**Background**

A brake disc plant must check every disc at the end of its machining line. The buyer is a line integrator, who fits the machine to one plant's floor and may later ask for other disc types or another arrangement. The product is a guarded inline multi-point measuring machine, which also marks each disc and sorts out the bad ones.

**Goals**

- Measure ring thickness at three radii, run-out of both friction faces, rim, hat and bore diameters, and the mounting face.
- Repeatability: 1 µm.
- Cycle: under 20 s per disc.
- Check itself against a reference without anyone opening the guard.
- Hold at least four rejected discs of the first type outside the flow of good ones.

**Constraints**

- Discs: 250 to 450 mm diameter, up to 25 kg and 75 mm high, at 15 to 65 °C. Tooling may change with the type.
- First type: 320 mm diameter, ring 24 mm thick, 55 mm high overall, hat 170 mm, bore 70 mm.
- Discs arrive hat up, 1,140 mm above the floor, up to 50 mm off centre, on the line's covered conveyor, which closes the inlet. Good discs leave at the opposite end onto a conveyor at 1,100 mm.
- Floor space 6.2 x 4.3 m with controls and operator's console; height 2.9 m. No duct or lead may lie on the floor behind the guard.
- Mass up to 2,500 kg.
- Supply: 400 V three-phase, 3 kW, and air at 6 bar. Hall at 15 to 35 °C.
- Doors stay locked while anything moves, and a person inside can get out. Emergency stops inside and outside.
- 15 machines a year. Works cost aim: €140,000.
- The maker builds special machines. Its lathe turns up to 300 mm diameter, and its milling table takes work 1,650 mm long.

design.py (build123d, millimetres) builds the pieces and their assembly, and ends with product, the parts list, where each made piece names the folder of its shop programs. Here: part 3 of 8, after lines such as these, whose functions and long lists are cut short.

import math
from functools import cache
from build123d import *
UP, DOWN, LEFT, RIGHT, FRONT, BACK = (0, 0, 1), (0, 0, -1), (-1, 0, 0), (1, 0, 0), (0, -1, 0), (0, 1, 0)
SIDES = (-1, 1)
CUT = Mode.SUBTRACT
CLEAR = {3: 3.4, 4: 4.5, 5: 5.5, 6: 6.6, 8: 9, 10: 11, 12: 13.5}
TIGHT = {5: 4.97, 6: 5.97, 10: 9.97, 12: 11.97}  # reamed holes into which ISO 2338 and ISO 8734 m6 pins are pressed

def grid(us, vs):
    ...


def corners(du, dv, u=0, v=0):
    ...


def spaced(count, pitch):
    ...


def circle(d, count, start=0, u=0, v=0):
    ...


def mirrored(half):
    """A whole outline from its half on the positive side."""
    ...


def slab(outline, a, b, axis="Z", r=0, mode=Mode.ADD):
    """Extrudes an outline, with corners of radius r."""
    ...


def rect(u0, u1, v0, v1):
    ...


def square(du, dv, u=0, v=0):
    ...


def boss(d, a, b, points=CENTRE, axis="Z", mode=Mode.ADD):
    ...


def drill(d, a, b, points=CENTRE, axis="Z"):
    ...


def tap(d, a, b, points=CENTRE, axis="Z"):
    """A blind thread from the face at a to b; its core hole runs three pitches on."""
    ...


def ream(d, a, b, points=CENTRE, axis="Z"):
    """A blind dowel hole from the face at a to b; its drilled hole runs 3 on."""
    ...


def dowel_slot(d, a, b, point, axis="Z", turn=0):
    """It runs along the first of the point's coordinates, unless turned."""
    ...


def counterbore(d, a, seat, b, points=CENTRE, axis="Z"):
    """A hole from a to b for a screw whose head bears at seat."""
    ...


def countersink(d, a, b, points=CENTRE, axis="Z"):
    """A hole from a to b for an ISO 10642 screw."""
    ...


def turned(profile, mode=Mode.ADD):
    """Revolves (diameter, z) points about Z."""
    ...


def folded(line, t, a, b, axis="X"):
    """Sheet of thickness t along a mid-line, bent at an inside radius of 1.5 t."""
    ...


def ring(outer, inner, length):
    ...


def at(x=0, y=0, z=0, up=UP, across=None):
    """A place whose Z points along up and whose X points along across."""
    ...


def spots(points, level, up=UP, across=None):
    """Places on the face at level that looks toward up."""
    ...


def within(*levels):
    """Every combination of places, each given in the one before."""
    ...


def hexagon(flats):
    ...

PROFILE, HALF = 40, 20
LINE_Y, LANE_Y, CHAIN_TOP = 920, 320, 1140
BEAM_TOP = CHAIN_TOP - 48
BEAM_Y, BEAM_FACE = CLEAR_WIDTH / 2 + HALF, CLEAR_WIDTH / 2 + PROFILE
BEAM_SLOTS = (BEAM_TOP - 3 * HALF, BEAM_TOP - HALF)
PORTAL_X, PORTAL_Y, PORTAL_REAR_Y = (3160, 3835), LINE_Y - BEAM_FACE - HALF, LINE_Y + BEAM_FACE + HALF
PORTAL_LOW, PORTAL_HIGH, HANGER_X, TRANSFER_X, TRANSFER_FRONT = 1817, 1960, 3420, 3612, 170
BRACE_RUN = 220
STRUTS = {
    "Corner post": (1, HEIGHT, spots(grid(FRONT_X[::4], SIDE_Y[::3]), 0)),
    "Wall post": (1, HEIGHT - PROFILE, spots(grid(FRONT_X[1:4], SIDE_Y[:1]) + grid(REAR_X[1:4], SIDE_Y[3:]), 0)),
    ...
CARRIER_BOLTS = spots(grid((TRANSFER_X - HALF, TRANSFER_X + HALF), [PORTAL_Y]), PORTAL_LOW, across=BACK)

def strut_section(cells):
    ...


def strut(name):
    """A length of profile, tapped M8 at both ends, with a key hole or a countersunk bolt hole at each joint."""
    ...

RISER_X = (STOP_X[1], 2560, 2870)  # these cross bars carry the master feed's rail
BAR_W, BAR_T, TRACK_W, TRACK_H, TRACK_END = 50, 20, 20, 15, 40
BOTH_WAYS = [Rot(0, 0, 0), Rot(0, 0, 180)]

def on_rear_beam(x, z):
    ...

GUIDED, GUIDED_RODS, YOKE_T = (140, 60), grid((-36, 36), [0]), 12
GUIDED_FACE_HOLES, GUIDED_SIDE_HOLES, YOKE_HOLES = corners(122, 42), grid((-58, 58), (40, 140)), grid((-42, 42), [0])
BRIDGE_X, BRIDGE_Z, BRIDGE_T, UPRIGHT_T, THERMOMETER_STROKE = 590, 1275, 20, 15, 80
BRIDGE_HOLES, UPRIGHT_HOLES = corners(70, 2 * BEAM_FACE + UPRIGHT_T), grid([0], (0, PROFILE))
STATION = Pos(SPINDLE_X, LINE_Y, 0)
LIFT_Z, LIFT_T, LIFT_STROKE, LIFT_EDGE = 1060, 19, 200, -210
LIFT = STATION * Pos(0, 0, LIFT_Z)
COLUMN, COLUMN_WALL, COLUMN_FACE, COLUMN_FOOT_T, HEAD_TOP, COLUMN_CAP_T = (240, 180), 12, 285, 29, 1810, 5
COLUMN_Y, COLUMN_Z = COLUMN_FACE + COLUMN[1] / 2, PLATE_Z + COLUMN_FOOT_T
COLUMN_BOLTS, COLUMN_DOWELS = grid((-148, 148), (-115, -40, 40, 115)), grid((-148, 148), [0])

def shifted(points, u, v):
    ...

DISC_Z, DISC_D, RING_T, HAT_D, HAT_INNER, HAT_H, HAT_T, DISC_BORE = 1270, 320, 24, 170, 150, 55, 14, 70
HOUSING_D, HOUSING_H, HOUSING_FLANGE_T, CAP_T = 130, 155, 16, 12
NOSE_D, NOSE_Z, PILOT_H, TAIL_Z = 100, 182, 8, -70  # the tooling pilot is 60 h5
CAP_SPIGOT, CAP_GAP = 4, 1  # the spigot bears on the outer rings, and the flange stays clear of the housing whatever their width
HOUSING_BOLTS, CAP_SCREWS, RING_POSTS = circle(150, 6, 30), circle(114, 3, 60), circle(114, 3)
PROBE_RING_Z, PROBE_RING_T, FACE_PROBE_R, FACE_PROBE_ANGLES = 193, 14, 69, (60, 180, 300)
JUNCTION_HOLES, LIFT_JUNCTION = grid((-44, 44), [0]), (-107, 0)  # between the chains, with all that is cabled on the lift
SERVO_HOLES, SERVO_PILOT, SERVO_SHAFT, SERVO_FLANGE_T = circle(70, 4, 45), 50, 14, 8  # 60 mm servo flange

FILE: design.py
def make_probe_ring():
    with BuildPart() as part:
        boss(2 * (FACE_PROBE_R + PROBE_EDGE), 0, PROBE_RING_T)
        drill(NOSE_D + 4, 0, PROBE_RING_T)
        drill(CLEAR[5], 0, PROBE_RING_T, RING_POSTS)
        drill(PROBE_SEAT, 0, PROBE_RING_T, circle(2 * FACE_PROBE_R, 3, FACE_PROBE_ANGLES[0]))
        with Locations(*[Rot(0, 0, a) * at(FACE_PROBE_R + 6, 0, PROBE_RING_T / 2, RIGHT) for a in FACE_PROBE_ANGLES]):
            Cylinder(2, 12, mode=CUT)
    return part.part


def hat_profile():
    return [(HAT_D, HAT_H - 1), (HAT_D - 2, HAT_H), (DISC_BORE, HAT_H), (DISC_BORE, HAT_H - HAT_T), (HAT_INNER - 2, HAT_H - HAT_T), (HAT_INNER, HAT_H - HAT_T - 1)]


def make_brake_disc():
    with BuildPart() as part:
        turned([(HAT_INNER, 0), (DISC_D, 0), (DISC_D, RING_T), (HAT_D + 2, RING_T), (HAT_D, RING_T + 1), *hat_profile()])
        drill(14, 0, HAT_H, circle(112, 5))
        with BuildSketch(Plane.XY.offset(RING_T / 3)):
            with PolarLocations(DISC_D / 2 - 25, 40):
                Rectangle(64, 13)
        extrude(amount=RING_T / 3, mode=CUT)
    return part.part


# ---------------------------------------------------------------- Measuring head: column, slides and drives

CHEEK_T, CHEEK_FRONT, CHEEK_BOTTOM, RADIAL_Z = 24, -190, 1570, 1655
CHEEK_SEAT = 2
CHEEK_INNER = COLUMN[0] / 2 - CHEEK_SEAT
CHEEK_X, CHEEK_DOWELS = CHEEK_INNER + CHEEK_T, grid([COLUMN_Y], (1590, 1765))
RAIL_SPAN, RAIL_SEAT, CARRIAGE_H, CARRIAGE_SPAN, SLIDE_T = 130, 1, 30, 90, 19  # size 20 guides
CARRIAGE_HOLES, CARRIAGES = corners(36, 32), corners(CARRIAGE_SPAN, RAIL_SPAN)
RAIL_PAIR = [Pos(0, s * RAIL_SPAN / 2) for s in SIDES]
SLIDE_HOLES = [p for c in CARRIAGES for p in shifted(CARRIAGE_HOLES, *c)]
RADIAL_RAIL, RADIAL_STROKE, RADIAL_SLIDE_AT, SCREW_HEIGHT, DRIVE_Y = 340, 150, 75, 75, 180
HEAD_RAIL, HEAD_STROKE, ARM_Z, ARM_T, HEAD_SCREW_Y, HEAD_DRIVE_Z, SLIDE_LENGTH = 400, 200, 1400, 25, 185, 1670, 170
HEAD_RAIL_Z = HEAD_TOP - COLUMN_CAP_T - HEAD_RAIL / 2
COLUMN_R, POCKET_R, COLUMN_WINDOW = 20, 9, rect(-48, 24, DISC_Z - 80 - COLUMN_Z, ARM_Z - 20 - COLUMN_Z)
RAIL_SEATS = [square(26, HEAD_RAIL + 24, s * RAIL_SPAN / 2, HEAD_RAIL_Z - COLUMN_Z) for s in SIDES]
CHEEK_SEAT_OUTLINE = rect(-110, 110, CHEEK_BOTTOM - 2 - COLUMN_Z, HEAD_TOP + 15 - COLUMN_Z)
DRIVE_PLATE_T, LANTERN_TOP, SCREW_LENGTH, SCREW_LEAD = 15, 85, 290, 5
SHIM_T, NIP = 0.5, 0.04  # the shim is picked to suit each pair of bearings, so that the lantern nips their outer rings
POST_D, POST_H = 16, HEAD_DRIVE_Z - ARM_Z - ARM_T - HEAD_STROKE - 8
RADIAL_STOPS, HEAD_STOPS = [(s * (RADIAL_STROKE + SLIDE_LENGTH + POST_D) / 2, 0) for s in SIDES], grid([0], (-60, 60))
HEAD_RESTS = grid((-44, 44), [ARM_Z - POST_D / 2 - 0.2])  # two posts catch the probe arm 0.2 under its measuring height, before the bore gauge meets the collet
NUT_D, NUT_FLANGE_T, NUT_HOLES = 28, 10, circle(38, 4, 45)  # ball nut 1605, DIN 69051
NUT_BLOCK, NUT_BLOCK_HOLES = (30, 80, 50), grid([0], (-31, 31))
STAND_TOP, STAND_FEET_V, COVER_HOLES_V = 50, (-56, 56), (-25, 25)
CHEEK_BOLTS, DRIVE_BRIDGE_SCREWS = grid((COLUMN_Y - 55, COLUMN_Y + 55), (1590, 1765)), grid((150, 215), [HEAD_DRIVE_Z + DRIVE_PLATE_T / 2])
FACE_PLATE_SCREWS, HOOD_SCREWS = grid([CHEEK_FRONT + 10], (1625, 1685)), grid((160, 260), [HEAD_TOP - 13])
HOOD_TOP, HOOD_Y, COVER_T = 1905, (140, 280), 2
GAUGE_ARM_Z, GAUGE_ARM_T, HOLDER_T = 1345, 20, 20
HANGER_Y, SPINE_R = (-130, -85), (170, 205)
GAUGE_ARM_SCREWS, HOLDER_SCREWS = grid([CHEEK_X + CARRIAGE_H + SLIDE_T / 2], (-120, -95)), grid([0], (-175, -188))
HOLDER_DOWELS, HOLDER_DOWEL_DEPTH, HOLDER_SEAT_R = grid([0], (-164, -199)), 9, 157
ARM_JUNCTION, HEAD_JUNCTION = (100, -108), (0, 90)
PROBE_ARM_SCREWS = grid((-60, 0, 60), [COLUMN_FACE + RAIL_SEAT - CARRIAGE_H - SLIDE_T / 2])
PROBE_ARM_DOWELS = grid((-30, 30), [PROBE_ARM_SCREWS[0][1]])
SLIDE_DOWELS, SLIDE_DOWEL_DEPTH = [(x, SLIDE_T / 2) for x, _ in PROBE_ARM_DOWELS], 12
REGULATOR_HOLES, REGULATOR_AT = grid([-42], (-30, 30)), (495, 1760)
MODULE_HOLES, MODULES_AT = grid([0], (-50, 50)), [(-70, 1690), (45, 1680), (-20, 1490), (70, 1490)]
FRAME_THERMOMETER_HOLE = [(-80, 1250)]  # in the column's back wall; the readings are corrected by the temperature there

# Guide planes: X runs along the rails and Z away from their seat. The right cheek carries the front gauge.
RADIAL_GUIDES = within(STATION, BOTH_WAYS, at(CHEEK_X, 0, RADIAL_Z, RIGHT))
RADIAL_SLIDES = within(RADIAL_GUIDES, Pos(RADIAL_SLIDE_AT, 0, CARRIAGE_H))
HEAD_GUIDE = STATION * at(0, COLUMN_FACE + RAIL_SEAT, HEAD_RAIL_Z, FRONT, UP)
HEAD_SLIDE = HEAD_GUIDE * Pos(ARM_Z + ARM_T + SLIDE_LENGTH / 2 - HEAD_RAIL_Z, 0, CARRIAGE_H)
# Drives: Z runs along the screw, from the nut toward the motor
RADIAL_DRIVES = [STATION * at(-s * (CHEEK_X + SCREW_HEIGHT), DRIVE_Y, RADIAL_Z, BACK, (-s, 0, 0)) for s in SIDES]
RADIAL_NUTS = [drive * Pos(0, 0, NUT_BLOCK[0] / 2 - s * RADIAL_SLIDE_AT - DRIVE_Y) for drive, s in zip(RADIAL_DRIVES, SIDES)]
HEAD_DRIVE, HEAD_NUT = (STATION * at(0, HEAD_SCREW_Y, z, UP, BACK) for z in (HEAD_DRIVE_Z, ARM_Z + ARM_T))
GAUGE_ARMS = within(STATION, BOTH_WAYS, Pos(0, 0, GAUGE_ARM_Z))
REGULATOR = STATION * at(CHEEK_X, *REGULATOR_AT, RIGHT)
MODULES = within(STATION, spots(MODULES_AT, CHEEK_FRONT, FRONT))
FRAME_THERMOMETER = STATION * spots(FRAME_THERMOMETER_HOLE, COLUMN_FACE + COLUMN[1], BACK)[0]


def through_cheeks(points, out=0):
    return within(STATION, spots(points, CHEEK_X + out, RIGHT) + spots(points, -CHEEK_X - out, LEFT))


def rail_holes(length):
    return grid(spaced(length // 60 + 1, 60), [0])


def rail_pair_holes(length):
    return [p for s in SIDES for p in shifted(rail_holes(length), 0, s * RAIL_SPAN / 2)]


def make_column_foot():
    with BuildPart() as part:
        slab(square(340, 275), 0, COLUMN_FOOT_T, r=15)
        drill(CLEAR[12], 0, COLUMN_FOOT_T, COLUMN_BOLTS)
        drill(10, 0, COLUMN_FOOT_T, COLUMN_DOWELS[:1])
        dowel_slot(10, 0, COLUMN_FOOT_T, COLUMN_DOWELS[1])
    return part.part


def make_column():
    """The seats of rails and cheeks are milled after welding and stress relief, true to the foot and its dowel holes."""
    height, face = HEAD_TOP - COLUMN_CAP_T - COLUMN_Z, -COLUMN[1] / 2
    with BuildPart() as part:
        slab(square(*COLUMN), 0, height, r=COLUMN_R)
        slab(square(*(v - 2 * COLUMN_WALL for v in COLUMN)), 0, height, r=COLUMN_R - COLUMN_WALL, mode=CUT)
        slab(COLUMN_WINDOW, face, face + COLUMN_WALL + 1, "Y", r=POCKET_R, mode=CUT)  # the rear gauge withdraws into it
        for seat in RAIL_SEATS:
            slab(seat, face, face + RAIL_SEAT, "Y", r=POCKET_R, mode=CUT)
        drill(5, face, face + COLUMN_WALL, [(v, HEAD_RAIL_Z - COLUMN_Z + u) for u, v in rail_pair_holes(HEAD_RAIL)], "Y")
        drill(10, -COLUMN[0] / 2, COLUMN[0] / 2, shifted(CHEEK_BOLTS, -COLUMN_Y, -COLUMN_Z), "X")
        drill(TIGHT[10], -COLUMN[0] / 2, COLUMN[0] / 2, shifted(CHEEK_DOWELS, -COLUMN_Y, -COLUMN_Z), "X")
        for s in SIDES:
            slab(CHEEK_SEAT_OUTLINE, s * CHEEK_INNER, s * COLUMN[0] / 2, "X", mode=CUT)
        drill(8, face, face + COLUMN_WALL, shifted(HEAD_RESTS, 0, -COLUMN_Z), "Y")
        drill(6, -face - COLUMN_WALL, -face, shifted(BOX_HOLES, 0, BOX_Z - COLUMN_Z) + shifted(FRAME_THERMOMETER_HOLE, 0, -COLUMN_Z), "Y")
    return part.part


def make_frame_thermometer():
    with BuildPart() as part:
        boss(6, -10, 0)
        slab(hexagon(10), 0, 8)
        boss(5, 8, 20)
    return part.part


def make_column_cap():
    with BuildPart() as part:
        slab(square(*(v - COLUMN_WALL for v in COLUMN)), 0, COLUMN_CAP_T, r=14)
    return part.part


def make_cheek():
    """Lies flat, with the middle of its rails at the origin; it serves both sides."""
    level = lambda points: shifted(points, 0, -RADIAL_Z)
    back = COLUMN_FACE + COLUMN[1]
    with BuildPart() as part:
        slab(level([(CHEEK_FRONT, CHEEK_BOTTOM), (back, CHEEK_BOTTOM), (back, HEAD_TOP), (CHEEK_FRONT + 40, HEAD_TOP), (CHEEK_FRONT, HEAD_TOP - 40)]), 0, CHEEK_T, r=2)
        drill(5, 0, CHEEK_T, rail_pair_holes(RADIAL_RAIL) + level(HOOD_SCREWS + shifted(REGULATOR_HOLES, *REGULATOR_AT)))
        drill(6, 0, CHEEK_T, grid([DRIVE_Y + DRIVE_PLATE_T / 2], STAND_FEET_V))
        drill(8, 0, CHEEK_T, RADIAL_STOPS)
        drill(CLEAR[10], 0, CHEEK_T, level(CHEEK_BOLTS))
        drill(10, 0, CHEEK_T, level(CHEEK_DOWELS)[:1])
        dowel_slot(10, 0, CHEEK_T, level(CHEEK_DOWELS)[1], turn=90)
        drill(CLEAR[6], 0, CHEEK_T, level(DRIVE_BRIDGE_SCREWS + FACE_PLATE_SCREWS))
    return part.part


def make_face_plate():
    half = CHEEK_INNER
    with BuildPart() as part:
        slab([(-half, 105), (-half, -50), (-65, -105), (-65, -250), (half, -250), (half, 105)], -20, 0, r=9)
        tap(5, 0, -12, [p for u, z in MODULES_AT for p in shifted(MODULE_HOLES, u, z - RADIAL_Z)])
        for s in SIDES:
            tap(6, s * half, s * (half - 17), [(z - RADIAL_Z, CHEEK_FRONT - y) for y, z in FACE_PLATE_SCREWS], "X")
    return part.part


def make_field_module():
    with BuildPart() as part:
        slab(square(60, 116), 0, 10, r=5)
        slab(square(60, 84), 10, 34, r=5)
        boss(14, 34, 46, grid((-15, 15), (-27, 0, 27)))
        drill(CLEAR[5], 0, 10, MODULE_HOLES)
    return part.part


def make_regulator():
    with BuildPart() as part:
        slab(rect(-50, 20, -38, 38), 0, 3, r=5)
        slab(square(40, 40), 3, 43, r=4)
        boss(40, 43, 60)
        boss(22, 20, 40, [(0, 23)], "Y")
        drill(CLEAR[5], 0, 3, REGULATOR_HOLES)
    return part.part


def make_regulator_knob():
    with BuildPart() as part:
        turned([(0, 8), (22, 8), (22, 0), (36, 0), (34, 46), (30, 48), (0, 48)])
    return part.part


def make_guide_rail(length):
    with BuildPart() as part:
        slab(mirrored([(10, 0), (10, 6), (7, 9), (7, 11), (10, 14), (10, 17.5)]), -length / 2, length / 2, "X")
        counterbore(5, 17.5, 9, 0, rail_holes(length))
    return part.part


@cache
def make_carriage():
    with BuildPart() as part:
        slab(square(50.5, 44), 4.6, CARRIAGE_H)
        slab(square(77.5, 42), 5, CARRIAGE_H - 1)
        slab(mirrored([(10.04, 0), (10.04, 6), (7.04, 9), (7.04, 11), (10.04, 14), (10.04, 17.54)]), -40, 40, "X", mode=CUT)
        drill(5, CARRIAGE_H - 8, CARRIAGE_H, CARRIAGE_HOLES)
    return part.part


@cache
def make_radial_slide():
    half, foot = SLIDE_LENGTH / 2, GAUGE_ARM_Z + GAUGE_ARM_T - RADIAL_Z
    toe, heel = (y - RADIAL_SLIDE_AT for y in HANGER_Y)
    with BuildPart() as part:
        with BuildSketch() as outline:
            Polygon((half, -92), (half, 92), (-half, 92), (-half, -75), (toe, -195), (toe, foot), (heel, foot), (heel, -235), (-17, -92), align=None)
            fillet(outline.vertices().filter_by(lambda v: v.Y > foot + 1), 10)
        extrude(amount=SLIDE_T)
        drill(CLEAR[5], 0, SLIDE_T, SLIDE_HOLES)
        drill(6, 0, SLIDE_T, NUT_BLOCK_HOLES)
        tap(6, foot, foot + 17, [(y - RADIAL_SLIDE_AT, SLIDE_T / 2) for _, y in GAUGE_ARM_SCREWS], "Y")
    return part.part


def make_head_slide():
    with BuildPart() as part:
        slab(square(SLIDE_LENGTH, 184), 0, SLIDE_T)
        counterbore(5, SLIDE_T, 14, 0, SLIDE_HOLES)
        tap(8, -SLIDE_LENGTH / 2, 18 - SLIDE_LENGTH / 2, [(x, SLIDE_T / 2) for x, _ in PROBE_ARM_SCREWS], "X")
        ream(6, -SLIDE_LENGTH / 2, SLIDE_DOWEL_DEPTH - SLIDE_LENGTH / 2, SLIDE_DOWELS[:1], "X")
        dowel_slot(6, -SLIDE_LENGTH / 2, SLIDE_DOWEL_DEPTH - SLIDE_LENGTH / 2, SLIDE_DOWELS[1], "X")
    return part.part


@cache
def make_nut_block():
    length, width, height = NUT_BLOCK
    axis = (0, SCREW_HEIGHT - CARRIAGE_H - SLIDE_T)
    with BuildPart() as part:
        slab(square(length, width), 0, height)
        drill(NUT_D, -length, length, [axis], "X")
        drill(5, -length, length, shifted(NUT_HOLES, *axis), "X")
        drill(CLEAR[6], 0, height, NUT_BLOCK_HOLES)
    return part.part


@cache
def make_stop_post():
    return ring(POST_D, 10, POST_H)


def drive_holes():
    drill(23, 0, DRIVE_PLATE_T)
    drill(5, 0, DRIVE_PLATE_T, SERVO_HOLES)


@cache
def make_drive_stand():
    toe = 20 - SCREW_HEIGHT
    with BuildPart() as part:
        with BuildSketch() as outline:
            Polygon(*[(v, -u) for u, v in mirrored([(65, -SCREW_HEIGHT), (65, toe), (43, toe), (43, STAND_TOP)])], align=None)
            fillet(outline.vertices().filter_by(lambda v: abs(v.Y) < 50), 7)
        extrude(amount=DRIVE_PLATE_T)
        drive_holes()
        drill(CLEAR[6], -SCREW_HEIGHT, toe, grid(STAND_FEET_V, [DRIVE_PLATE_T / 2]), "X")
        tap(5, STAND_TOP, STAND_TOP - 12, grid(COVER_HOLES_V, [DRIVE_PLATE_T / 2]), "X")
    return part.part


def make_drive_bridge():
    half = CHEEK_INNER
    with BuildPart() as part:
        slab(rect(-50, 46, -half, half), 0, DRIVE_PLATE_T)
        drive_holes()
        drill(8, 0, DRIVE_PLATE_T, HEAD_STOPS)
        for s in SIDES:
            tap(6, s * half, s * (half - 17), shifted(DRIVE_BRIDGE_SCREWS, -HEAD_SCREW_Y, -HEAD_DRIVE_Z), "Y")
    return part.part


@cache
def make_lantern():
    """Holds the screw's two bearings and centres the motor; the window reaches the coupling."""
    top, seat = LANTERN_TOP - DRIVE_PLATE_T, 16 + SHIM_T - NIP
    with BuildPart() as part:
        turned([(29, 0), (82, 0), (84, 1), (84, top - 1), (82, top), (SERVO_PILOT + 1, top), (SERVO_PILOT, top - 0.5), (SERVO_PILOT, 20), (23, 20), (23, seat), (28, seat), (28, 0.5)])
        drill(CLEAR[5], 0, top, SERVO_HOLES)
        drill(25, 0, 42, [(0, 42)], "X")
    return part.part


@cache
def make_ball_screw():
    with BuildPart() as part:
        turned([(0, -SCREW_LENGTH), (16, -SCREW_LENGTH), (16, DRIVE_PLATE_T), (12, DRIVE_PLATE_T), (12, 41), (10, 41), (10, 54), (0, 54)])
    return part.part


@cache
def make_ball_nut():
    with BuildPart() as part:
        boss(48, 0, NUT_FLANGE_T)
        slab(square(40, 50), 0, NUT_FLANGE_T, mode=Mode.INTERSECT)
        boss(NUT_D - 0.03, -40, 0)
        drill(16.1, -40, NUT_FLANGE_T)
        drill(CLEAR[5], 0, NUT_FLANGE_T, NUT_HOLES)
    return part.part


@cache
def make_coupling():
    with BuildPart() as part:
        turned([(10, 0), (30, 0), (30, 11), (26, 11), (26, 21), (30, 21), (30, 32), (SERVO_SHAFT, 32), (SERVO_SHAFT, 13.5), (10, 13.5)])
    return part.part


def make_drive_cover():
    top = STAND_TOP + COVER_T / 2
    with BuildPart() as part:
        folded([(-17, -52), (top, -52), (top, 52), (-17, 52)], COVER_T, -200, 340, "Z")
        drill(CLEAR[5], STAND_TOP, STAND_TOP + COVER_T, grid(COVER_HOLES_V, [DRIVE_PLATE_T / 2]), "X")
    return part.part


def make_motor_hood():
    half, top, (front, back) = CHEEK_X + COVER_T / 2, HOOD_TOP - HEAD_TOP, HOOD_Y
    with BuildPart() as part:
        folded([(-half, -25), (-half, top), (half, top), (half, -25)], COVER_T, 0, back - front, "Y")
        folded([(-3 * COVER_T, 0), (-3 * COVER_T, top), (20, top)], COVER_T, 3 * COVER_T - half, half - 3 * COVER_T)
        drill(CLEAR[5], -2 * half, 2 * half, shifted(HOOD_SCREWS, -front, -HEAD_TOP), "X")
    return part.part


# ---------------------------------------------------------------- Probes and their holders
# A probe's tip is at its origin, and its body lies along +Z.

# The 8 h6 bodies sit in slit bushes of spring steel. A bush's own spring holds its probe while that is set; a set screw then shuts it in its H7 bore.
PROBE_D, PROBE_SEAT, BUSH_GRIP, PROBE_EDGE = 8, 9.5, 0.25, 10
SET_SCREW_OUT = PROBE_SEAT / 2 + 5
FRICTION_R, RIM_Z, WALL_Z, HAT_PROBES = (110, 130, 150), DISC_Z + 4, (DISC_Z + 37, DISC_Z + 49), grid((-FACE_PROBE_R, FACE_PROBE_R), [0])
REFERENCE_Z = LIFT_Z + HOUSING_H + (CAP_SPIGOT + CAP_T) / 2
JAW_Z = (DISC_Z - 30, DISC_Z + RING_T + 32)
BORE_HOLDER_Z, BORE_HOLDER_T, BORE_PROBE_Z = DISC_Z + HAT_H - 8.5, 17, 6
BORE_PILOT, BORE_PILOT_H = 41, 3
BORE_POSTS, BORE_SET_SCREWS = circle(50, 4, 45), circle(50, 4)
FRONT_SET_SCREWS = grid([-r for r in FRICTION_R], JAW_Z) + [(-190, RIM_Z)]
REAR_SET_SCREWS = grid([-165], WALL_Z) + [(-190, RIM_Z), (-145, REFERENCE_Z)]
FRICTION_PROBES = within(STATION, spots(grid([0], [-r for r in FRICTION_R]), DISC_Z + RING_T) + spots(grid([0], [-r for r in FRICTION_R]), DISC_Z, DOWN))
RIM_PROBES = within(STATION, BOTH_WAYS, at(0, -DISC_D / 2, RIM_Z, FRONT))
REAR_PROBES = within(STATION, spots(grid([0], WALL_Z), HAT_D / 2, BACK) + [at(0, HOUSING_D / 2, REFERENCE_Z, BACK)])
TOP_PROBES = within(STATION, spots(HAT_PROBES, DISC_Z + HAT_H))
BORE_PROBES = [STATION * Rot(0, 0, 90 * k) * at(DISC_BORE / 2, 0, BORE_HOLDER_Z + BORE_PROBE_Z, LEFT, UP) for k in range(4)]
FACE_PROBES = [STATION * Rot(0, 0, a) * at(FACE_PROBE_R, 0, DISC_Z + HAT_H - HAT_T, DOWN, BACK) for a in FACE_PROBE_ANGLES]
FRONT_CLAMPS, REAR_CLAMPS = (within(STATION, turn, spots(points, -SET_SCREW_OUT, LEFT)) for turn, points in zip(BOTH_WAYS, (FRONT_SET_SCREWS, REAR_SET_SCREWS)))
TOP_CLAMPS = [STATION * at(x + s * SET_SCREW_OUT, 0, ARM_Z + 9, (s, 0, 0)) for (x, _), s in zip(HAT_PROBES, SIDES)]
JUNCTIONS = {"front gauge": GAUGE_ARMS[0] * Pos(*ARM_JUNCTION, GAUGE_ARM_T), "rear gauge": GAUGE_ARMS[1] * Pos(*ARM_JUNCTION, GAUGE_ARM_T),
             "head": STATION * Pos(*HEAD_JUNCTION, ARM_Z + ARM_T), "lift": LIFT * at(*LIFT_JUNCTION, across=BACK)}


def probe_body(nose, length):
    turned([(0, 0), (1.5, 0), (4, 1.5), (4, 5), (7, 5), (7, nose), (PROBE_D - 0.01, nose), (PROBE_D - 0.01, length), (0, length)])


@cache
def make_pencil_probe(length):
    with BuildPart() as part:
        probe_body(17, length)
        boss(5, length, length + 28.7)
    return part.part


def make_face_probe():
    with BuildPart() as part:
        probe_body(17, 68.3)
        boss(5, 0, 32, [(0, 64)], "X")
    return part.part


def make_air_probe():
    with BuildPart() as part:
        probe_body(15.2, 63.8)
        boss(7, 63.8, 68.3)
        boss(3, 68.3, 75, [(0, 1.8)])
    return part.part


def make_bore_probe():
    with BuildPart() as part:
        turned([(0, 0), (1.5, 0), (4, 1.5), (4, 2), (PROBE_D - 0.01, 2), (PROBE_D - 0.01, 15.5), (9.6, 15.5), (9.6, 25), (0, 25)])
        boss(7, 0, 18, [(0, 20.3)], "X")
    return part.part


@cache
def make_probe_bush():
    with BuildPart() as part:
        boss(PROBE_SEAT, -5, 5)
        drill(PROBE_D - BUSH_GRIP, -5, 5)
        slab(rect(-0.5, 0.5, 0, PROBE_SEAT), -5, 5, mode=CUT)
    return part.part


def bushes(probes, set_screws):
    """On each probe's axis, under the set screw that points at it."""
    screws = [[(probe.inverse() * screw).position for screw in set_screws] for probe in probes]
    return [probe * Pos(0, 0, min((p for p in points if p.Z > 0), key=lambda p: math.hypot(p.X, p.Y)).Z) for probe, points in zip(probes, screws)]


@cache
def make_probe_junction():
    with BuildPart() as part:
        slab(square(100, 28), 0, 6, r=4)
        slab(square(76, 28), 6, 22, r=4)
        drill(CLEAR[4], 0, 6, JUNCTION_HOLES)
    return part.part


@cache
def make_gauge_arm():
    outer, (toe, heel), near, far = CHEEK_X + CARRIAGE_H + SLIDE_T, HANGER_Y, HOLDER_SEAT_R, SPINE_R[1]
    with BuildPart() as part:
        slab([(outer, heel), (14, heel), (14, -near), (-10, -near), (-10, -far), (40, -far), (40, toe), (outer, toe)], 0, GAUGE_ARM_T, r=7)
        drill(CLEAR[6], 0, GAUGE_ARM_T, GAUGE_ARM_SCREWS + HOLDER_SCREWS)
        drill(TIGHT[5], 0, GAUGE_ARM_T, HOLDER_DOWELS)
        tap(4, GAUGE_ARM_T, GAUGE_ARM_T - 11, shifted(JUNCTION_HOLES, *ARM_JUNCTION))
    return part.part


def holder(outline, set_screws, level_probes):
    """A probe holder in the Y-Z plane, from (radius, height) points; it hangs under its gauge arm."""
    with BuildSketch(Plane.YZ) as sketch:
        Polygon(*[(-r, z - GAUGE_ARM_Z) for r, z in outline], align=None)
        fillet(sketch.vertices().filter_by(lambda v: v.X == -SPINE_R[0] and v.Y < 0), 7)
    extrude(sketch.sketch, HOLDER_T / 2, both=True)
    tap(6, 0, -12, HOLDER_SCREWS)
    dowel_slot(5, 0, -HOLDER_DOWEL_DEPTH, HOLDER_DOWELS[0], turn=90)
    ream(5, 0, -HOLDER_DOWEL_DEPTH, HOLDER_DOWELS[1:])
    drill(PROBE_SEAT, -SPINE_R[1], 0, [(0, z - GAUGE_ARM_Z) for z in level_probes], "Y")
    drill(4, -HOLDER_T / 2, 0, shifted(set_screws, 0, -GAUGE_ARM_Z), "X")


def make_caliper():
    (near, far), (low, high), tip = SPINE_R, JAW_Z, FRICTION_R[0] - 10
    with BuildPart() as part:
        holder([(far, GAUGE_ARM_Z), (far, low - 10), (tip, low - 10), (tip, low + 10), (near, low + 10), (near, high - 10), (tip, high - 10), (tip, GAUGE_ARM_Z)], FRONT_SET_SCREWS, [RIM_Z])
        drill(PROBE_SEAT, low - 10 - GAUGE_ARM_Z, 0, grid([0], [-r for r in FRICTION_R]))
    return part.part


def make_wall_holder():
    (near, far), low, high = SPINE_R, REFERENCE_Z, WALL_Z[0] - 8
    with BuildPart() as part:
        holder([(far, GAUGE_ARM_Z), (far, low - 11), (135, low - 11), (135, low + 11), (near, low + 11), (near, high), (150, high), (150, GAUGE_ARM_Z)], REAR_SET_SCREWS, [*WALL_Z, RIM_Z, REFERENCE_Z])
    return part.part


def make_probe_arm():
    half, back = FACE_PROBE_R + PROBE_EDGE, PROBE_ARM_SCREWS[0][1] + SLIDE_T / 2
    with BuildPart() as part:
        slab(mirrored([(45, -50), (half, -20), (half, back)]), 0, ARM_T)
        drill(BORE_PILOT, 0, ARM_T)
        drill(TIGHT[6], 0, ARM_T, PROBE_ARM_DOWELS)
        drill(NUT_D, 0, ARM_T, [(0, HEAD_SCREW_Y)])
        drill(5, 0, ARM_T, shifted(NUT_HOLES, 0, HEAD_SCREW_Y))
        drill(CLEAR[5], 0, ARM_T, BORE_POSTS + BORE_SET_SCREWS)
        counterbore(8, 0, 9, ARM_T, PROBE_ARM_SCREWS)
        tap(4, ARM_T, ARM_T - 11, shifted(JUNCTION_HOLES, *HEAD_JUNCTION))
        drill(PROBE_SEAT, 0, ARM_T, HAT_PROBES)
        for x, _ in HAT_PROBES:
            drill(4, x, 2 * x, [(0, 9)], "X")
    return part.part


def make_bore_post():
    """Its two pilots centre the bore gauge under the arm."""
    top, pilot = ARM_Z - BORE_HOLDER_Z - BORE_HOLDER_T, BORE_PILOT - 0.02
    with BuildPart() as part:
        turned([(37, -BORE_PILOT_H), (pilot, -BORE_PILOT_H), (pilot, 0), (60, 0), (60, top), (pilot, top), (pilot, top + BORE_PILOT_H), (37, top + BORE_PILOT_H)])
        drill(CLEAR[5], 0, top, BORE_POSTS + BORE_SET_SCREWS)  # a long key reaches the set screws through four of them
    return part.part


def make_bore_holder():
    with BuildPart() as part:
        slab(circle(66, 8, 22.5), 0, BORE_HOLDER_T)
        drill(BORE_PILOT, 0, BORE_HOLDER_T)
        drill(5, 0, BORE_HOLDER_T, BORE_POSTS)
        for axis in "XY":
            drill(PROBE_SEAT, -33, 33, [(0, BORE_PROBE_Z)], axis)
        drill(4, BORE_PROBE_Z, BORE_HOLDER_T, BORE_SET_SCREWS)
    return part.part


# Probe electronics on the column's back: X across, Y up, Z away from the column
BOX, BOX_WALL, BOX_Z = (200, 300, 70), 4, 1640
BOARD, BOARD_T, BOARD_Z, BOARD_PITCH = (160, 80), 1.6, 12, 88
BOARD_HOLES = grid((-74, 0, 74), (-34, 34))
PROBE_SOCKETS, BUS_SOCKET = grid((-64, -52, -28, -16, 11, 23, 47, 59), [-24]), (-62, 30)
BOX_HOLES, LID_HOLES, BOX_GLANDS = corners(120, 176), corners(BOX[0] - 16, BOX[1] - 16), grid(spaced(5, 34), [42])
PROBE_BOX = STATION * at(0, COLUMN_FACE + COLUMN[1], BOX_Z, BACK, LEFT)
BOARDS = within(PROBE_BOX, spots(grid([0], spaced(3, BOARD_PITCH)), BOARD_Z))

BOX_BOSSES = [p for v in spaced(3, BOARD_PITCH) for p in shifted(BOARD_HOLES, 0, v)]


def make_probe_box():
    width, height, depth = BOX
    with BuildPart() as part:
        slab(square(width, height), 0, depth, r=8)
        slab(square(width - 2 * BOX_WALL, height - 2 * BOX_WALL), BOX_WALL, depth, r=4, mode=CUT)
        boss(14, 0, depth, LID_HOLES)
        boss(7, 0, BOARD_Z, BOX_BOSSES)
        drill(3, BOX_WALL, BOARD_Z, BOX_BOSSES)
        drill(5, depth - 12, depth, LID_HOLES)
        drill(CLEAR[6], 0, BOX_WALL, BOX_HOLES)
        boss(22, -height / 2 - 18, -height / 2, BOX_GLANDS, "Y")
        drill(10, -height, BOX_WALL - height / 2, BOX_GLANDS, "Y")
    return part.part


def make_probe_box_lid():
    with BuildPart() as part:
        slab(square(*BOX[:2]), 0, BOX_WALL, r=8)
        drill(CLEAR[5], 0, BOX_WALL, LID_HOLES)
    return part.part


def make_probe_board():
    with BuildPart() as part:
        slab(square(*BOARD), 0, BOARD_T)
        drill(3.2, 0, BOARD_T, BOARD_HOLES)
    return part.part


# ---------------------------------------------------------------- Master feed and valve island
# A rodless cylinder lies along X on the face y = 0, and its slider looks along +Z.

RODLESS_LENGTH, RODLESS_DEPTH, RODLESS_STROKE, SLIDER_TOP = 900, 66, 600, 48
RODLESS_HOLES, SLIDER_HOLES = corners(RODLESS_LENGTH - 50, PROFILE), corners(90, 32, 0, RODLESS_DEPTH / 2)
HOSE_HANGERS, HOSE_DROP = grid((-40, 100, 240, 370), [0]), 38
MASTER_SEAT, MASTER_PARK, FORK_Z, FORK_T, FORK_ARM_X = HAT_D - 0.08, 520, 1232, 20, 375
FEED_Y, FEED_Z = BEAM_FACE + UPRIGHT_T, FORK_Z - SLIDER_TOP
MASTER_CLAMP_HOLES = circle(202, 4, 45)
MASTER_FEED = STATION * Pos(FORK_ARM_X + RODLESS_STROKE / 2, FEED_Y, FEED_Z)
MASTER_SLIDER = STATION * Pos(MASTER_PARK + FORK_ARM_X, FEED_Y, FEED_Z)
MASTER_FORK = STATION * Pos(MASTER_PARK, 0, FORK_Z)
NEST_PINS, FORK_COVER_HOLES = circle(DISC_D + 10.8, 8)[1::6] + circle(DISC_D + 10.8, 3)[1:], corners(240, 184, 350)
FORK_HALF, FORK_TAG_AT = 156, (60, FORK_T / 2)
FORK_TAG = MASTER_FORK * spots([FORK_TAG_AT], -FORK_HALF, FRONT)[0]
# Two carriages on a rail of its own take the fork's overhang, and the cylinder moves it
FEED_RAIL, FEED_RAIL_Y, FORK_GUIDE_X, FEED_BEAM_H = 820, 250, 320, 50
FORK_CARRIAGES = grid([FORK_GUIDE_X + s * CARRIAGE_SPAN / 2 for s in SIDES], [FEED_RAIL_Y])
FORK_HOLES = [p for c in FORK_CARRIAGES for p in shifted(CARRIAGE_HOLES, *c)]
FEED_GUIDE = STATION * Pos(FORK_GUIDE_X + RODLESS_STROKE / 2, FEED_RAIL_Y, FORK_Z - CARRIAGE_H)
FEED_BEAM_BOLTS = [(x - FEED_GUIDE.position.X, BEAM_Y - FEED_RAIL_Y) for x in RISER_X]
RISER_H = FORK_Z - CARRIAGE_H - FEED_BEAM_H - BEAM_TOP - BAR_T
# One 5/2 valve each. Collet, probes and the two rod locks take one outlet, and the other is plugged.
VALVES = ["stop 1", "stop 2", "stop 3", "hold-back", "lift", "master feed", "trolley", "pusher", "hold-down", "collet", "probes", "lift lock", "hoist lock", "thermometer"]
VALVE_X = spaced(len(VALVES), 25)[::-1]
VALVE_ISLAND, ISLAND_HOLES = Pos(1175, LINE_Y + FEED_Y, FEED_Z), corners(390, PROFILE)
FEED_BRACKETS = [on_rear_beam(place.position.X + u, BEAM_SLOTS[0]) for place, holes in ((MASTER_FEED, RODLESS_HOLES), (VALVE_ISLAND, ISLAND_HOLES)) for u, _ in holes[::2]]


@cache
def make_rodless_cylinder():
    half = RODLESS_LENGTH / 2
    with BuildPart() as part:
        slab(rect(1, RODLESS_DEPTH - 1, -33, 35), -half, half, "X", r=4)
        slab(shifted(mirrored([(16.1, 22.9), (10.1, 35)]), RODLESS_DEPTH / 2, 0), 50 - half, half - 50, "X", mode=CUT)
        for s in SIDES:
            slab(rect(0, RODLESS_DEPTH, -35, 40), s * half, s * (half - 50), "X", r=4)
            drill(9, s * half, s * (half - 3), corners(44, 52, RODLESS_DEPTH / 2, 2.5), "X")
        counterbore(8, RODLESS_DEPTH, 18, 0, RODLESS_HOLES, "Y")
        drill(6, RODLESS_DEPTH - 11, RODLESS_DEPTH, HOSE_HANGERS, "Y")
    return part.part


@cache
def make_rodless_slider():
    half = (RODLESS_LENGTH - RODLESS_STROKE) / 2 - 50
    with BuildPart() as part:
        slab(shifted(mirrored([(16, 23), (9.95, 35.1), (30, 35.1), (30, SLIDER_TOP)]), RODLESS_DEPTH / 2, 0), -half, half, "X")
        drill(6, SLIDER_TOP - 12, SLIDER_TOP, SLIDER_HOLES)
    return part.part


@cache
def make_hose_hanger():
    with BuildPart() as part:
        boss(6, -8, 0)
        slab(hexagon(13), 0, 10)
        boss(9, 10, HOSE_DROP)
        boss(16, -20, 20, [(0, HOSE_DROP)], "X")
        drill(8, -20, 20, [(0, HOSE_DROP)], "X")
    return part.part


def make_feed_bracket():
    middle = FEED_Z - BEAM_SLOTS[0]
    with BuildPart() as part:
        slab(rect(-25, 25, -HALF, middle + 35), 0, UPRIGHT_T)
        drill(CLEAR[8], 0, UPRIGHT_T, UPRIGHT_HOLES)
        drill(8, 0, UPRIGHT_T, grid([0], (middle - HALF, middle + HALF)))
    return part.part


def make_feed_riser():
    with BuildPart() as part:
        slab(square(BAR_W, PROFILE), -RISER_H, 0)
        drill(CLEAR[8], -RISER_H, 0)
    return part.part


def make_feed_beam():
    last, middle = FEED_BEAM_BOLTS[-1]
    with BuildPart() as part:
        slab(rect(-FEED_RAIL / 2, last + BAR_W / 2, middle - HALF, middle + HALF), -FEED_BEAM_H, 0)
        counterbore(8, 0, -20, -FEED_BEAM_H, FEED_BEAM_BOLTS)
        tap(5, 0, -13, rail_holes(FEED_RAIL))
    return part.part


def make_master_fork():
    back = FEED_Y + RODLESS_DEPTH
    with BuildPart() as part:
        slab([(-95, -FORK_HALF), (130, -FORK_HALF), (175, -105), (500, -105), (500, 105), (FORK_ARM_X + 70, 105), (FORK_ARM_X + 70, back), (FORK_GUIDE_X - 80, back), (FORK_GUIDE_X - 80, FORK_HALF), (-95, FORK_HALF)], 0, FORK_T, r=10)
        with BuildSketch(Plane((-100, 0, 0))):
            SlotCenterToCenter(200, 200)
        extrude(amount=FORK_T, mode=CUT)
        drill(6, 0, FORK_T, NEST_PINS)
        drill(5, 0, FORK_T, FORK_COVER_HOLES)
        drill(CLEAR[5], 0, FORK_T, FORK_HOLES)
        drill(CLEAR[6], 0, FORK_T, shifted(SLIDER_HOLES, FORK_ARM_X, FEED_Y))
        tap(8, -FORK_HALF, 15 - FORK_HALF, [FORK_TAG_AT], "Y")
    return part.part


def make_fork_cover():
    with BuildPart() as part:
        folded(mirrored([(103, COVER_T / 2), (76, COVER_T / 2), (76, 66)]), COVER_T, 200, 500)
        drill(CLEAR[5], 0, COVER_T, FORK_COVER_HOLES)
    return part.part


def make_master_hub():
    """The setting master has the disc's sizes, and is too large for the lathe in one piece"""
    with BuildPart() as part:
        turned([(HAT_INNER, 0), (HAT_D - 2, 0), (HAT_D, 1), *hat_profile()])
    return part.part


def make_master_ring():
    with BuildPart() as part:
        boss(DISC_D, 0, RING_T)
        drill(MASTER_SEAT, 0, RING_T)
        drill(CLEAR[6], 0, RING_T, MASTER_CLAMP_HOLES)  # hold it on the mill
    return part.part


def make_valve_island():
    with BuildPart() as part:
        slab(square(420, 70), 0, 20, "Y", r=4)
        for x in VALVE_X:
            slab(square(23, 66, x), 20, 85, "Y")
        drill(CLEAR[8], 0, 20, ISLAND_HOLES, "Y")
    return part.part


# ---------------------------------------------------------------- Reject transfer and marking head

BRACE_BORE, BRACE_SEAT, STAY_HOLES = 14.25, 18, grid([0], (60, 160))
BRACES = [at(PORTAL_X[0] + PROFILE + BRACE_RUN / 2, PORTAL_Y, PORTAL_LOW - BRACE_RUN / 2, (1, 0, 1), (1, 0, -1)),
          at(TRANSFER_X - PROFILE - BRACE_RUN / 2, PORTAL_REAR_Y, BEAM_SLOTS[0] + HALF + BRACE_RUN / 2, (1, 0, 1), (-1, 0, 1))]
BRACE_HALF = BRACE_RUN * math.sin(math.radians(45))
BRACE_ENDS = [at(0, 0, s * BRACE_HALF, (1, 0, -s), (1, 0, s)) for s in SIDES]
STAY_FIXINGS = within(STRUTS["Portal stay"][2], spots(STAY_HOLES, -HALF, RIGHT, UP))
TRANSFER = at(TRANSFER_X, (LINE_Y + LANE_Y) / 2, PORTAL_LOW - PROFILE, RIGHT, FRONT)
TRANSFER_SLIDER = TRANSFER * Pos(-RODLESS_STROKE / 2, 0)
TROLLEY_T, HOIST_Z, HOIST_STROKE, HOIST_OUT = 12, 1600, 100, 48
HOIST_X = TRANSFER_X + SLIDER_TOP + TROLLEY_T + GUIDED[1] / 2
HOIST = at(HOIST_X, LINE_Y, HOIST_Z, UP, BACK)
MAST, MAST_HEAD_T, MAST_HOLES, PUSHER_Z, PUSHER_T = (60, 40), 15, grid((-16, 16), [0]), 1215, 20
# The blade reaches into the marking station. It strokes only while stop 3 is empty, runs out and back lowered, under the print head, and is raised at home.
BLADE_Y, BLADE_W, BLADE_REACH = DISC_D / 2 + 8, 25, 490
MAST_LENGTH = HOIST_Z - HOIST_OUT - YOKE_T - MAST_HEAD_T - PUSHER_Z
MAST_FOOT = Pos(HOIST_X, LINE_Y, PUSHER_Z)
PRESS_X, PRESS_Z, PRESS_LENGTH, PRESS_STROKE, PRESS_OUT, PRESS_ARM_T = -(DISC_D + MAST[0]) / 2, 172, 190, 150, 100, 8
PRESS_HOLES, PRESS_RODS, PRESS_ARM_HOLES = grid([0], (115, 165)), grid((-14, 0, 14), [0]), corners(36, 26, 0, 258)
PRESS = MAST_FOOT * Pos(PRESS_X, 0, PRESS_Z)
THROTTLE_SIZE, THROTTLE_Z, THROTTLE_HOLES = (38, 44, 32), 286, grid([11], (-14, 14))
THROTTLE = MAST_FOOT * at(-MAST[0] / 2, 0, THROTTLE_Z, LEFT)
CHAIN_BEND, CHAIN_FRONT, CHAIN_END, CHAIN_W, CHAIN_H = 50, -60, 250, 32, 66
ENERGY_CHAIN = Pos(TRANSFER_X + SLIDER_TOP - 1 - CHAIN_W / 2 - 2 * CHAIN_BEND, PORTAL_Y, PORTAL_LOW + PROFILE)
MARKER_Z, MARKER_STROKE, MARKER_X, MARKER_REACH = 1380, 150, 65, 245
CLAMP, CLAMP_HOLES, BAR, MARKER_ARM_HOLES = (80, 100, 18), corners(PROFILE, 70), (35, 10), grid((-12, 12), [0])
CLAMP_GAP = 0.5  # the clamp stands clear of the post, so that its levers squeeze the bar
MARKER = at(PORTAL_X[0], PORTAL_Y - HALF, MARKER_Z, FRONT)
MARKER_ARM = Pos(PORTAL_X[0] + MARKER_X, PORTAL_Y - HALF, MARKER_Z)
MARKER_STOPS = within(MARKER, spots(grid([-HALF], (CLAMP[1] / 2 + 6.5, -CLAMP[1] / 2 - 6.5 - MARKER_STROKE)), 0, across=BACK))


def make_portal_stay():
    blank = strut("Portal stay")
    with BuildPart() as part:
        add(blank)
        countersink(8, HALF, -HALF, STAY_HOLES, "X")
    return part.part


def make_portal_beam():
    blank = strut("Portal beam")
    with BuildPart() as part:
        add(blank)
        countersink(8, HALF, -HALF, [(0, bolt.position.X - PORTAL_X[0] + PROFILE) for bolt in CARRIER_BOLTS], "Y")
    return part.part


def make_brace():
    section = strut_section(1)
    with BuildPart() as part:
        extrude(section, BRACE_HALF + PROFILE, both=True)
        for end in BRACE_ENDS:
            split(bisect_by=Plane(end))
            for d, seat in ((CLEAR[8], 0), (BRACE_BORE, BRACE_SEAT)):
                with BuildSketch(Plane(end).offset(seat)):
                    Circle(d / 2)
                extrude(amount=PROFILE, mode=CUT)
    return part.part


def make_trolley_plate():
    """In the slider's coordinates: Y points down from the carrier."""
    drop = PORTAL_LOW - PROFILE - HOIST_Z
    with BuildPart() as part:
        slab(rect(-75, 75, -140, drop + 20), 0, TROLLEY_T, r=8)
        counterbore(6, TROLLEY_T, 5.5, 0, SLIDER_HOLES)
        drill(8, 0, TROLLEY_T, [(u, drop - z) for u, z in GUIDED_SIDE_HOLES])
    return part.part


def make_mast():
    with BuildPart() as part:
        slab(square(*MAST), 0, MAST_LENGTH)
        tap(8, 0, 22, MAST_HOLES)
        tap(8, MAST_LENGTH, MAST_LENGTH - 22, MAST_HOLES)
        tap(6, -MAST[1] / 2, 14 - MAST[1] / 2, PRESS_ARM_HOLES, "Y")
        tap(4, -MAST[0] / 2, 10 - MAST[0] / 2, shifted(THROTTLE_HOLES, 0, THROTTLE_Z), "X")
    return part.part


def make_mast_head():
    with BuildPart() as part:
        slab(square(MAST[0], 104), 0, MAST_HEAD_T)
        counterbore(8, MAST_HEAD_T, 6, 0, MAST_HOLES)
        drill(CLEAR[6], 0, MAST_HEAD_T, [(v, u) for u, v in YOKE_HOLES])
    return part.part


def make_reject_pusher():
    """Raised, it lets good discs pass. Lowered, its short arm stops a bad one, and its blade pushes that into the lane."""
    half, back = MAST[0] / 2, BLADE_Y + BLADE_W
    with BuildPart() as part:
        slab([(-half, -50), (half, -50), (half, back), (-BLADE_REACH, back), (-BLADE_REACH, BLADE_Y), (-half, BLADE_Y)], -PUSHER_T, 0, r=8)
        counterbore(8, -PUSHER_T, 9 - PUSHER_T, 0, MAST_HOLES)
    return part.part


def make_hold_down_arm():
    low, high = PRESS_ARM_HOLES[0][1] - 10, PRESS_ARM_HOLES[1][1] + 10
    top = PRESS_Z + PRESS_LENGTH - 5
    with BuildPart() as part:
        slab([(30, low), (30, high), (PRESS_X + 22, high), (PRESS_X + 22, top), (PRESS_X - 22, top), (PRESS_X - 22, low + 25), (PRESS_X + 3, low)], 0, PRESS_ARM_T, r=6)
        drill(CLEAR[6], 0, PRESS_ARM_T, PRESS_ARM_HOLES + shifted(PRESS_HOLES, PRESS_X, PRESS_Z))
    return part.part


def make_throttle_block():
    width, height, depth = THROTTLE_SIZE
    with BuildPart() as part:
        slab(square(width, height), 0, depth, r=3)
        boss(10, -height / 2 - 14, -height / 2, grid((-9, 9), [depth - 10]), "Y")
        drill(CLEAR[4], 0, depth, THROTTLE_HOLES)
    return part.part


def make_hold_down_cylinder():
    with BuildPart() as part:
        slab(square(44, MAST[1]), 0, PRESS_LENGTH, r=3)
        drill(8.1, 0, PRESS_LENGTH - 5, PRESS_RODS)
        drill(6, -MAST[1] / 2, 14 - MAST[1] / 2, PRESS_HOLES, "Y")
    return part.part


def make_hold_down_yoke():
    with BuildPart() as part:
        slab(square(42, 22), -10, 0, r=3)
        boss(8, 0, PRESS_LENGTH - 5, PRESS_RODS)
        drill(5, -10, -1)
    return part.part


def make_hold_down_pad():
    """Rides on the hat while the disc is pushed; if it runs out fully, the disc is missing."""
    with BuildPart() as part:
        turned([(0, 0), (84, 0), (84, 9), (82, 10), (0, 10)])
        counterbore(5, 10, 4, 0)
    return part.part


def make_energy_chain():
    """Lies on its side."""
    far = 2 * CHAIN_BEND
    with BuildPart() as part:
        for width, low, mode in ((CHAIN_W, 0, Mode.ADD), (CHAIN_W - 6, 5, CUT)):
            with BuildSketch(Plane.XY.offset(low)):
                with BuildLine():
                    Line((0, -HALF), (0, CHAIN_FRONT))
                    ThreePointArc((0, CHAIN_FRONT), (CHAIN_BEND, CHAIN_FRONT - CHAIN_BEND), (far, CHAIN_FRONT))
                    Line((far, CHAIN_FRONT), (far, CHAIN_END))
                trace(line_width=width)
            extrude(amount=CHAIN_H - 2 * low, dir=UP, mode=mode)
        with BuildSketch(Plane.XY.offset(10)):
            with Locations((CHAIN_BEND, CHAIN_FRONT)):
                with PolarLocations(CHAIN_BEND, 4, 202.5, 180):
                    Rectangle(44, 22)
            with Locations(*grid([far], range(CHAIN_FRONT + 22, CHAIN_END - 22, 44))):
                Rectangle(44, 22)
        extrude(amount=CHAIN_H - 20, mode=CUT)
        slab(square(CHAIN_W, PROFILE), 0, 5)
        drill(CLEAR[8], 0, 5)
    return part.part


def make_marker_clamp():
    with BuildPart() as part:
        slab(square(*CLAMP[:2]), CLAMP_GAP, CLAMP[2], r=4)
        slab(square(2 * CLAMP[0], BAR[0] + 0.2), 0, BAR[1], mode=CUT)
        drill(CLEAR[8], 0, CLAMP[2], CLAMP_HOLES)
    return part.part


def make_marker_bar():
    with BuildPart() as part:
        slab(rect(-235, MARKER_X + 22, -BAR[0] / 2, BAR[0] / 2), 0, BAR[1])
        drill(CLEAR[6], 0, BAR[1], shifted(MARKER_ARM_HOLES, MARKER_X, 0))
    return part.part


def make_marker_arm():
    with BuildPart() as part:
        slab(rect(-22, 22, 0, MARKER_REACH + 28), -12.5, 12.5)
        drill(35, -12.5, 12.5, [(0, MARKER_REACH)])
        tap(6, 0, 17, MARKER_ARM_HOLES, "Y")
        drill(6, MARKER_REACH, MARKER_REACH + 28, axis="Y")
    return part.part


def make_print_head():
    with BuildPart() as part:
        turned([(0, -35), (32, -35), (34.9, -33), (34.9, 205), (24, 205), (24, 245), (0, 245)])
    return part.part


def make_clamp_lever():
    with BuildPart() as part:
        boss(8, -30, 0)
        turned([(0, 0), (14, 0), (14, 8), (18, 8), (16, 32), (0, 32)])
        slab([(0, 20), (0, 30), (-62, 44), (-62, 37)], -5, 5, "X", r=2)
    return part.part


# ---------------------------------------------------------------- Console

CONSOLE_AT, CONSOLE_TURN, CONSOLE_Z = (1230, -400), 65, 1040
CASE_W, CASE_H, CASE_D, CASE_WALL, CASE_RIM, CORNER, SKIN_T = 580, 660, 180, 4, 30, 40, 3
SKIN_AT, SKIN_EDGE, PORTS = CASE_D / 2 - 3, 22, grid([10], (16 - CASE_D / 2, CASE_D / 2 - 16))
PEDESTAL_D, PEDESTAL_PLATE_T, FLANGE_T, FLANGE_HOLES = 90, 15, 12, corners(120, 72)
PEDESTAL_FOOT = Pos(*CONSOLE_AT, PEDESTAL_PLATE_T) * Rot(0, 0, 90)
CONSOLE = Pos(*CONSOLE_AT, CONSOLE_Z) * Rot(0, 0, CONSOLE_TURN)
PEDESTAL_HEAD = CONSOLE * at(up=DOWN)
FASCIA = CONSOLE * at(0, -SKIN_AT, CASE_H / 2, FRONT)
CASE_CORNERS = [CONSOLE * at(s * CASE_W / 2, 0, z, (0, s * t, 0), (-s, 0, 0)) for z, t in ((0, 1), (CASE_H, -1)) for s in SIDES]
CORNER_SCREWS = spots(PORTS, CORNER - 10, LEFT) + spots(PORTS, CORNER - 10, FRONT)
PC, PC_Y, PC_SCREEN = (483, 390), 95, (380, 305)
PC_HOLES, PC_PORT = corners(465, 240), (208, 55)
BUTTONS, STOP_BUTTON = [(-155 + 35 * k, v) for v in (-140, -197) for k in range(6)], (-215, -170)
CONDUIT_X, TRAY_HOLES, TRAY_W, TRAY_T, TRAY_DROP, TRAY_SLOPE, TRAY_BACK = 125, grid((-177, -85, 85, 177), [-62]), 385, 3, 72, 28, -80
KEYBOARD_HOLES, KEYBOARD_LEAD_DROP = grid((-150, 150), [0]), 255
KEYBOARD = Pos(0, TRAY_BACK, -TRAY_DROP) * Rot(TRAY_SLOPE, 0, 0) * Pos(0, -85, TRAY_T / 2)


def on_fascia(*numbers):
    return within(FASCIA, spots([BUTTONS[k] for k in numbers], 0))


def make_pedestal_plate():
    with BuildPart() as part:
        slab(square(300, 300), -PEDESTAL_PLATE_T, 0, r=5)
        drill(8, -PEDESTAL_PLATE_T, 0, FLANGE_HOLES)
        drill(CLEAR[12], -PEDESTAL_PLATE_T, 0, grid((-20, 20), [0]))  # M12 floor anchors inside the tube
    return part.part


@cache
def make_pedestal_flange():
    with BuildPart() as part:
        slab(square(146, 104), 0, FLANGE_T, r=22)
        turned([(0, FLANGE_T), (104, FLANGE_T), (102, 50), (0, 50)])
        boss(18, -55, 0, [(0, 32)], "Y")
        drill(PEDESTAL_D + 0.2, FLANGE_T, 50)
        drill(70, 0, FLANGE_T)
        drill(CLEAR[8], 0, FLANGE_T, FLANGE_HOLES)
        drill(8, -55, 0, [(0, 32)], "Y")
    return part.part


def make_pedestal_tube():
    length = CONSOLE_Z - PEDESTAL_PLATE_T - 2 * FLANGE_T
    with BuildPart() as part:
        boss(PEDESTAL_D, 0, length)
        drill(PEDESTAL_D - 8, 0, length)
        drill(16, -PEDESTAL_D, 0, [(0, length + FLANGE_T - KEYBOARD_LEAD_DROP)], "Y")
    return part.part


def case_profile(length):
    """X points into the case, and Y runs from back to front; the skins stand in its two grooves."""
    half, groove = CASE_D / 2, SKIN_AT - SKIN_T - 0.2
    edge = [(0, half - 12), (12, half), (CASE_RIM, half), (CASE_RIM, SKIN_AT), (SKIN_EDGE, SKIN_AT), (SKIN_EDGE, groove), (CASE_RIM, groove),
            (CASE_RIM, groove - 3), (16, groove - 3), (16, half - 22), (CASE_WALL, half - 22)]
    slab([(u, -v) for u, v in edge[::-1]] + edge, -length / 2, length / 2)
    drill(4.2, -length / 2, length / 2, PORTS)
    for s in SIDES:
        drill(5, s * length / 2, s * (length / 2 - 14), PORTS)


def make_case_side():
    with BuildPart() as part:
        case_profile(CASE_H - 2 * CORNER)
    return part.part


def make_case_top():
    with BuildPart() as part:
        case_profile(CASE_W - 2 * CORNER)
    return part.part


def make_case_bottom():
    across = lambda points: [(-y, x) for x, y in points]
    with BuildPart() as part:
        case_profile(CASE_W - 2 * CORNER)
        drill(CLEAR[8], 0, CASE_WALL, across(FLANGE_HOLES), "X")
        drill(CLEAR[6], 0, CASE_WALL, across(TRAY_HOLES), "X")
        drill(50.5, 0, CASE_WALL, across(grid((0, CONDUIT_X), [0])), "X")
    return part.part


@cache
def make_case_corner():
    with BuildPart() as part:
        slab(rect(0, CORNER, 0, CORNER), -CASE_D / 2, CASE_D / 2)
        fillet(part.edges().filter_by(lambda e: e.center().X * e.center().Y == 0 and max(e.center().X, e.center().Y) < CORNER), 4)
        for axis in "XY":
            counterbore(5, 0, CORNER - 10, CORNER, PORTS, axis)
    return part.part
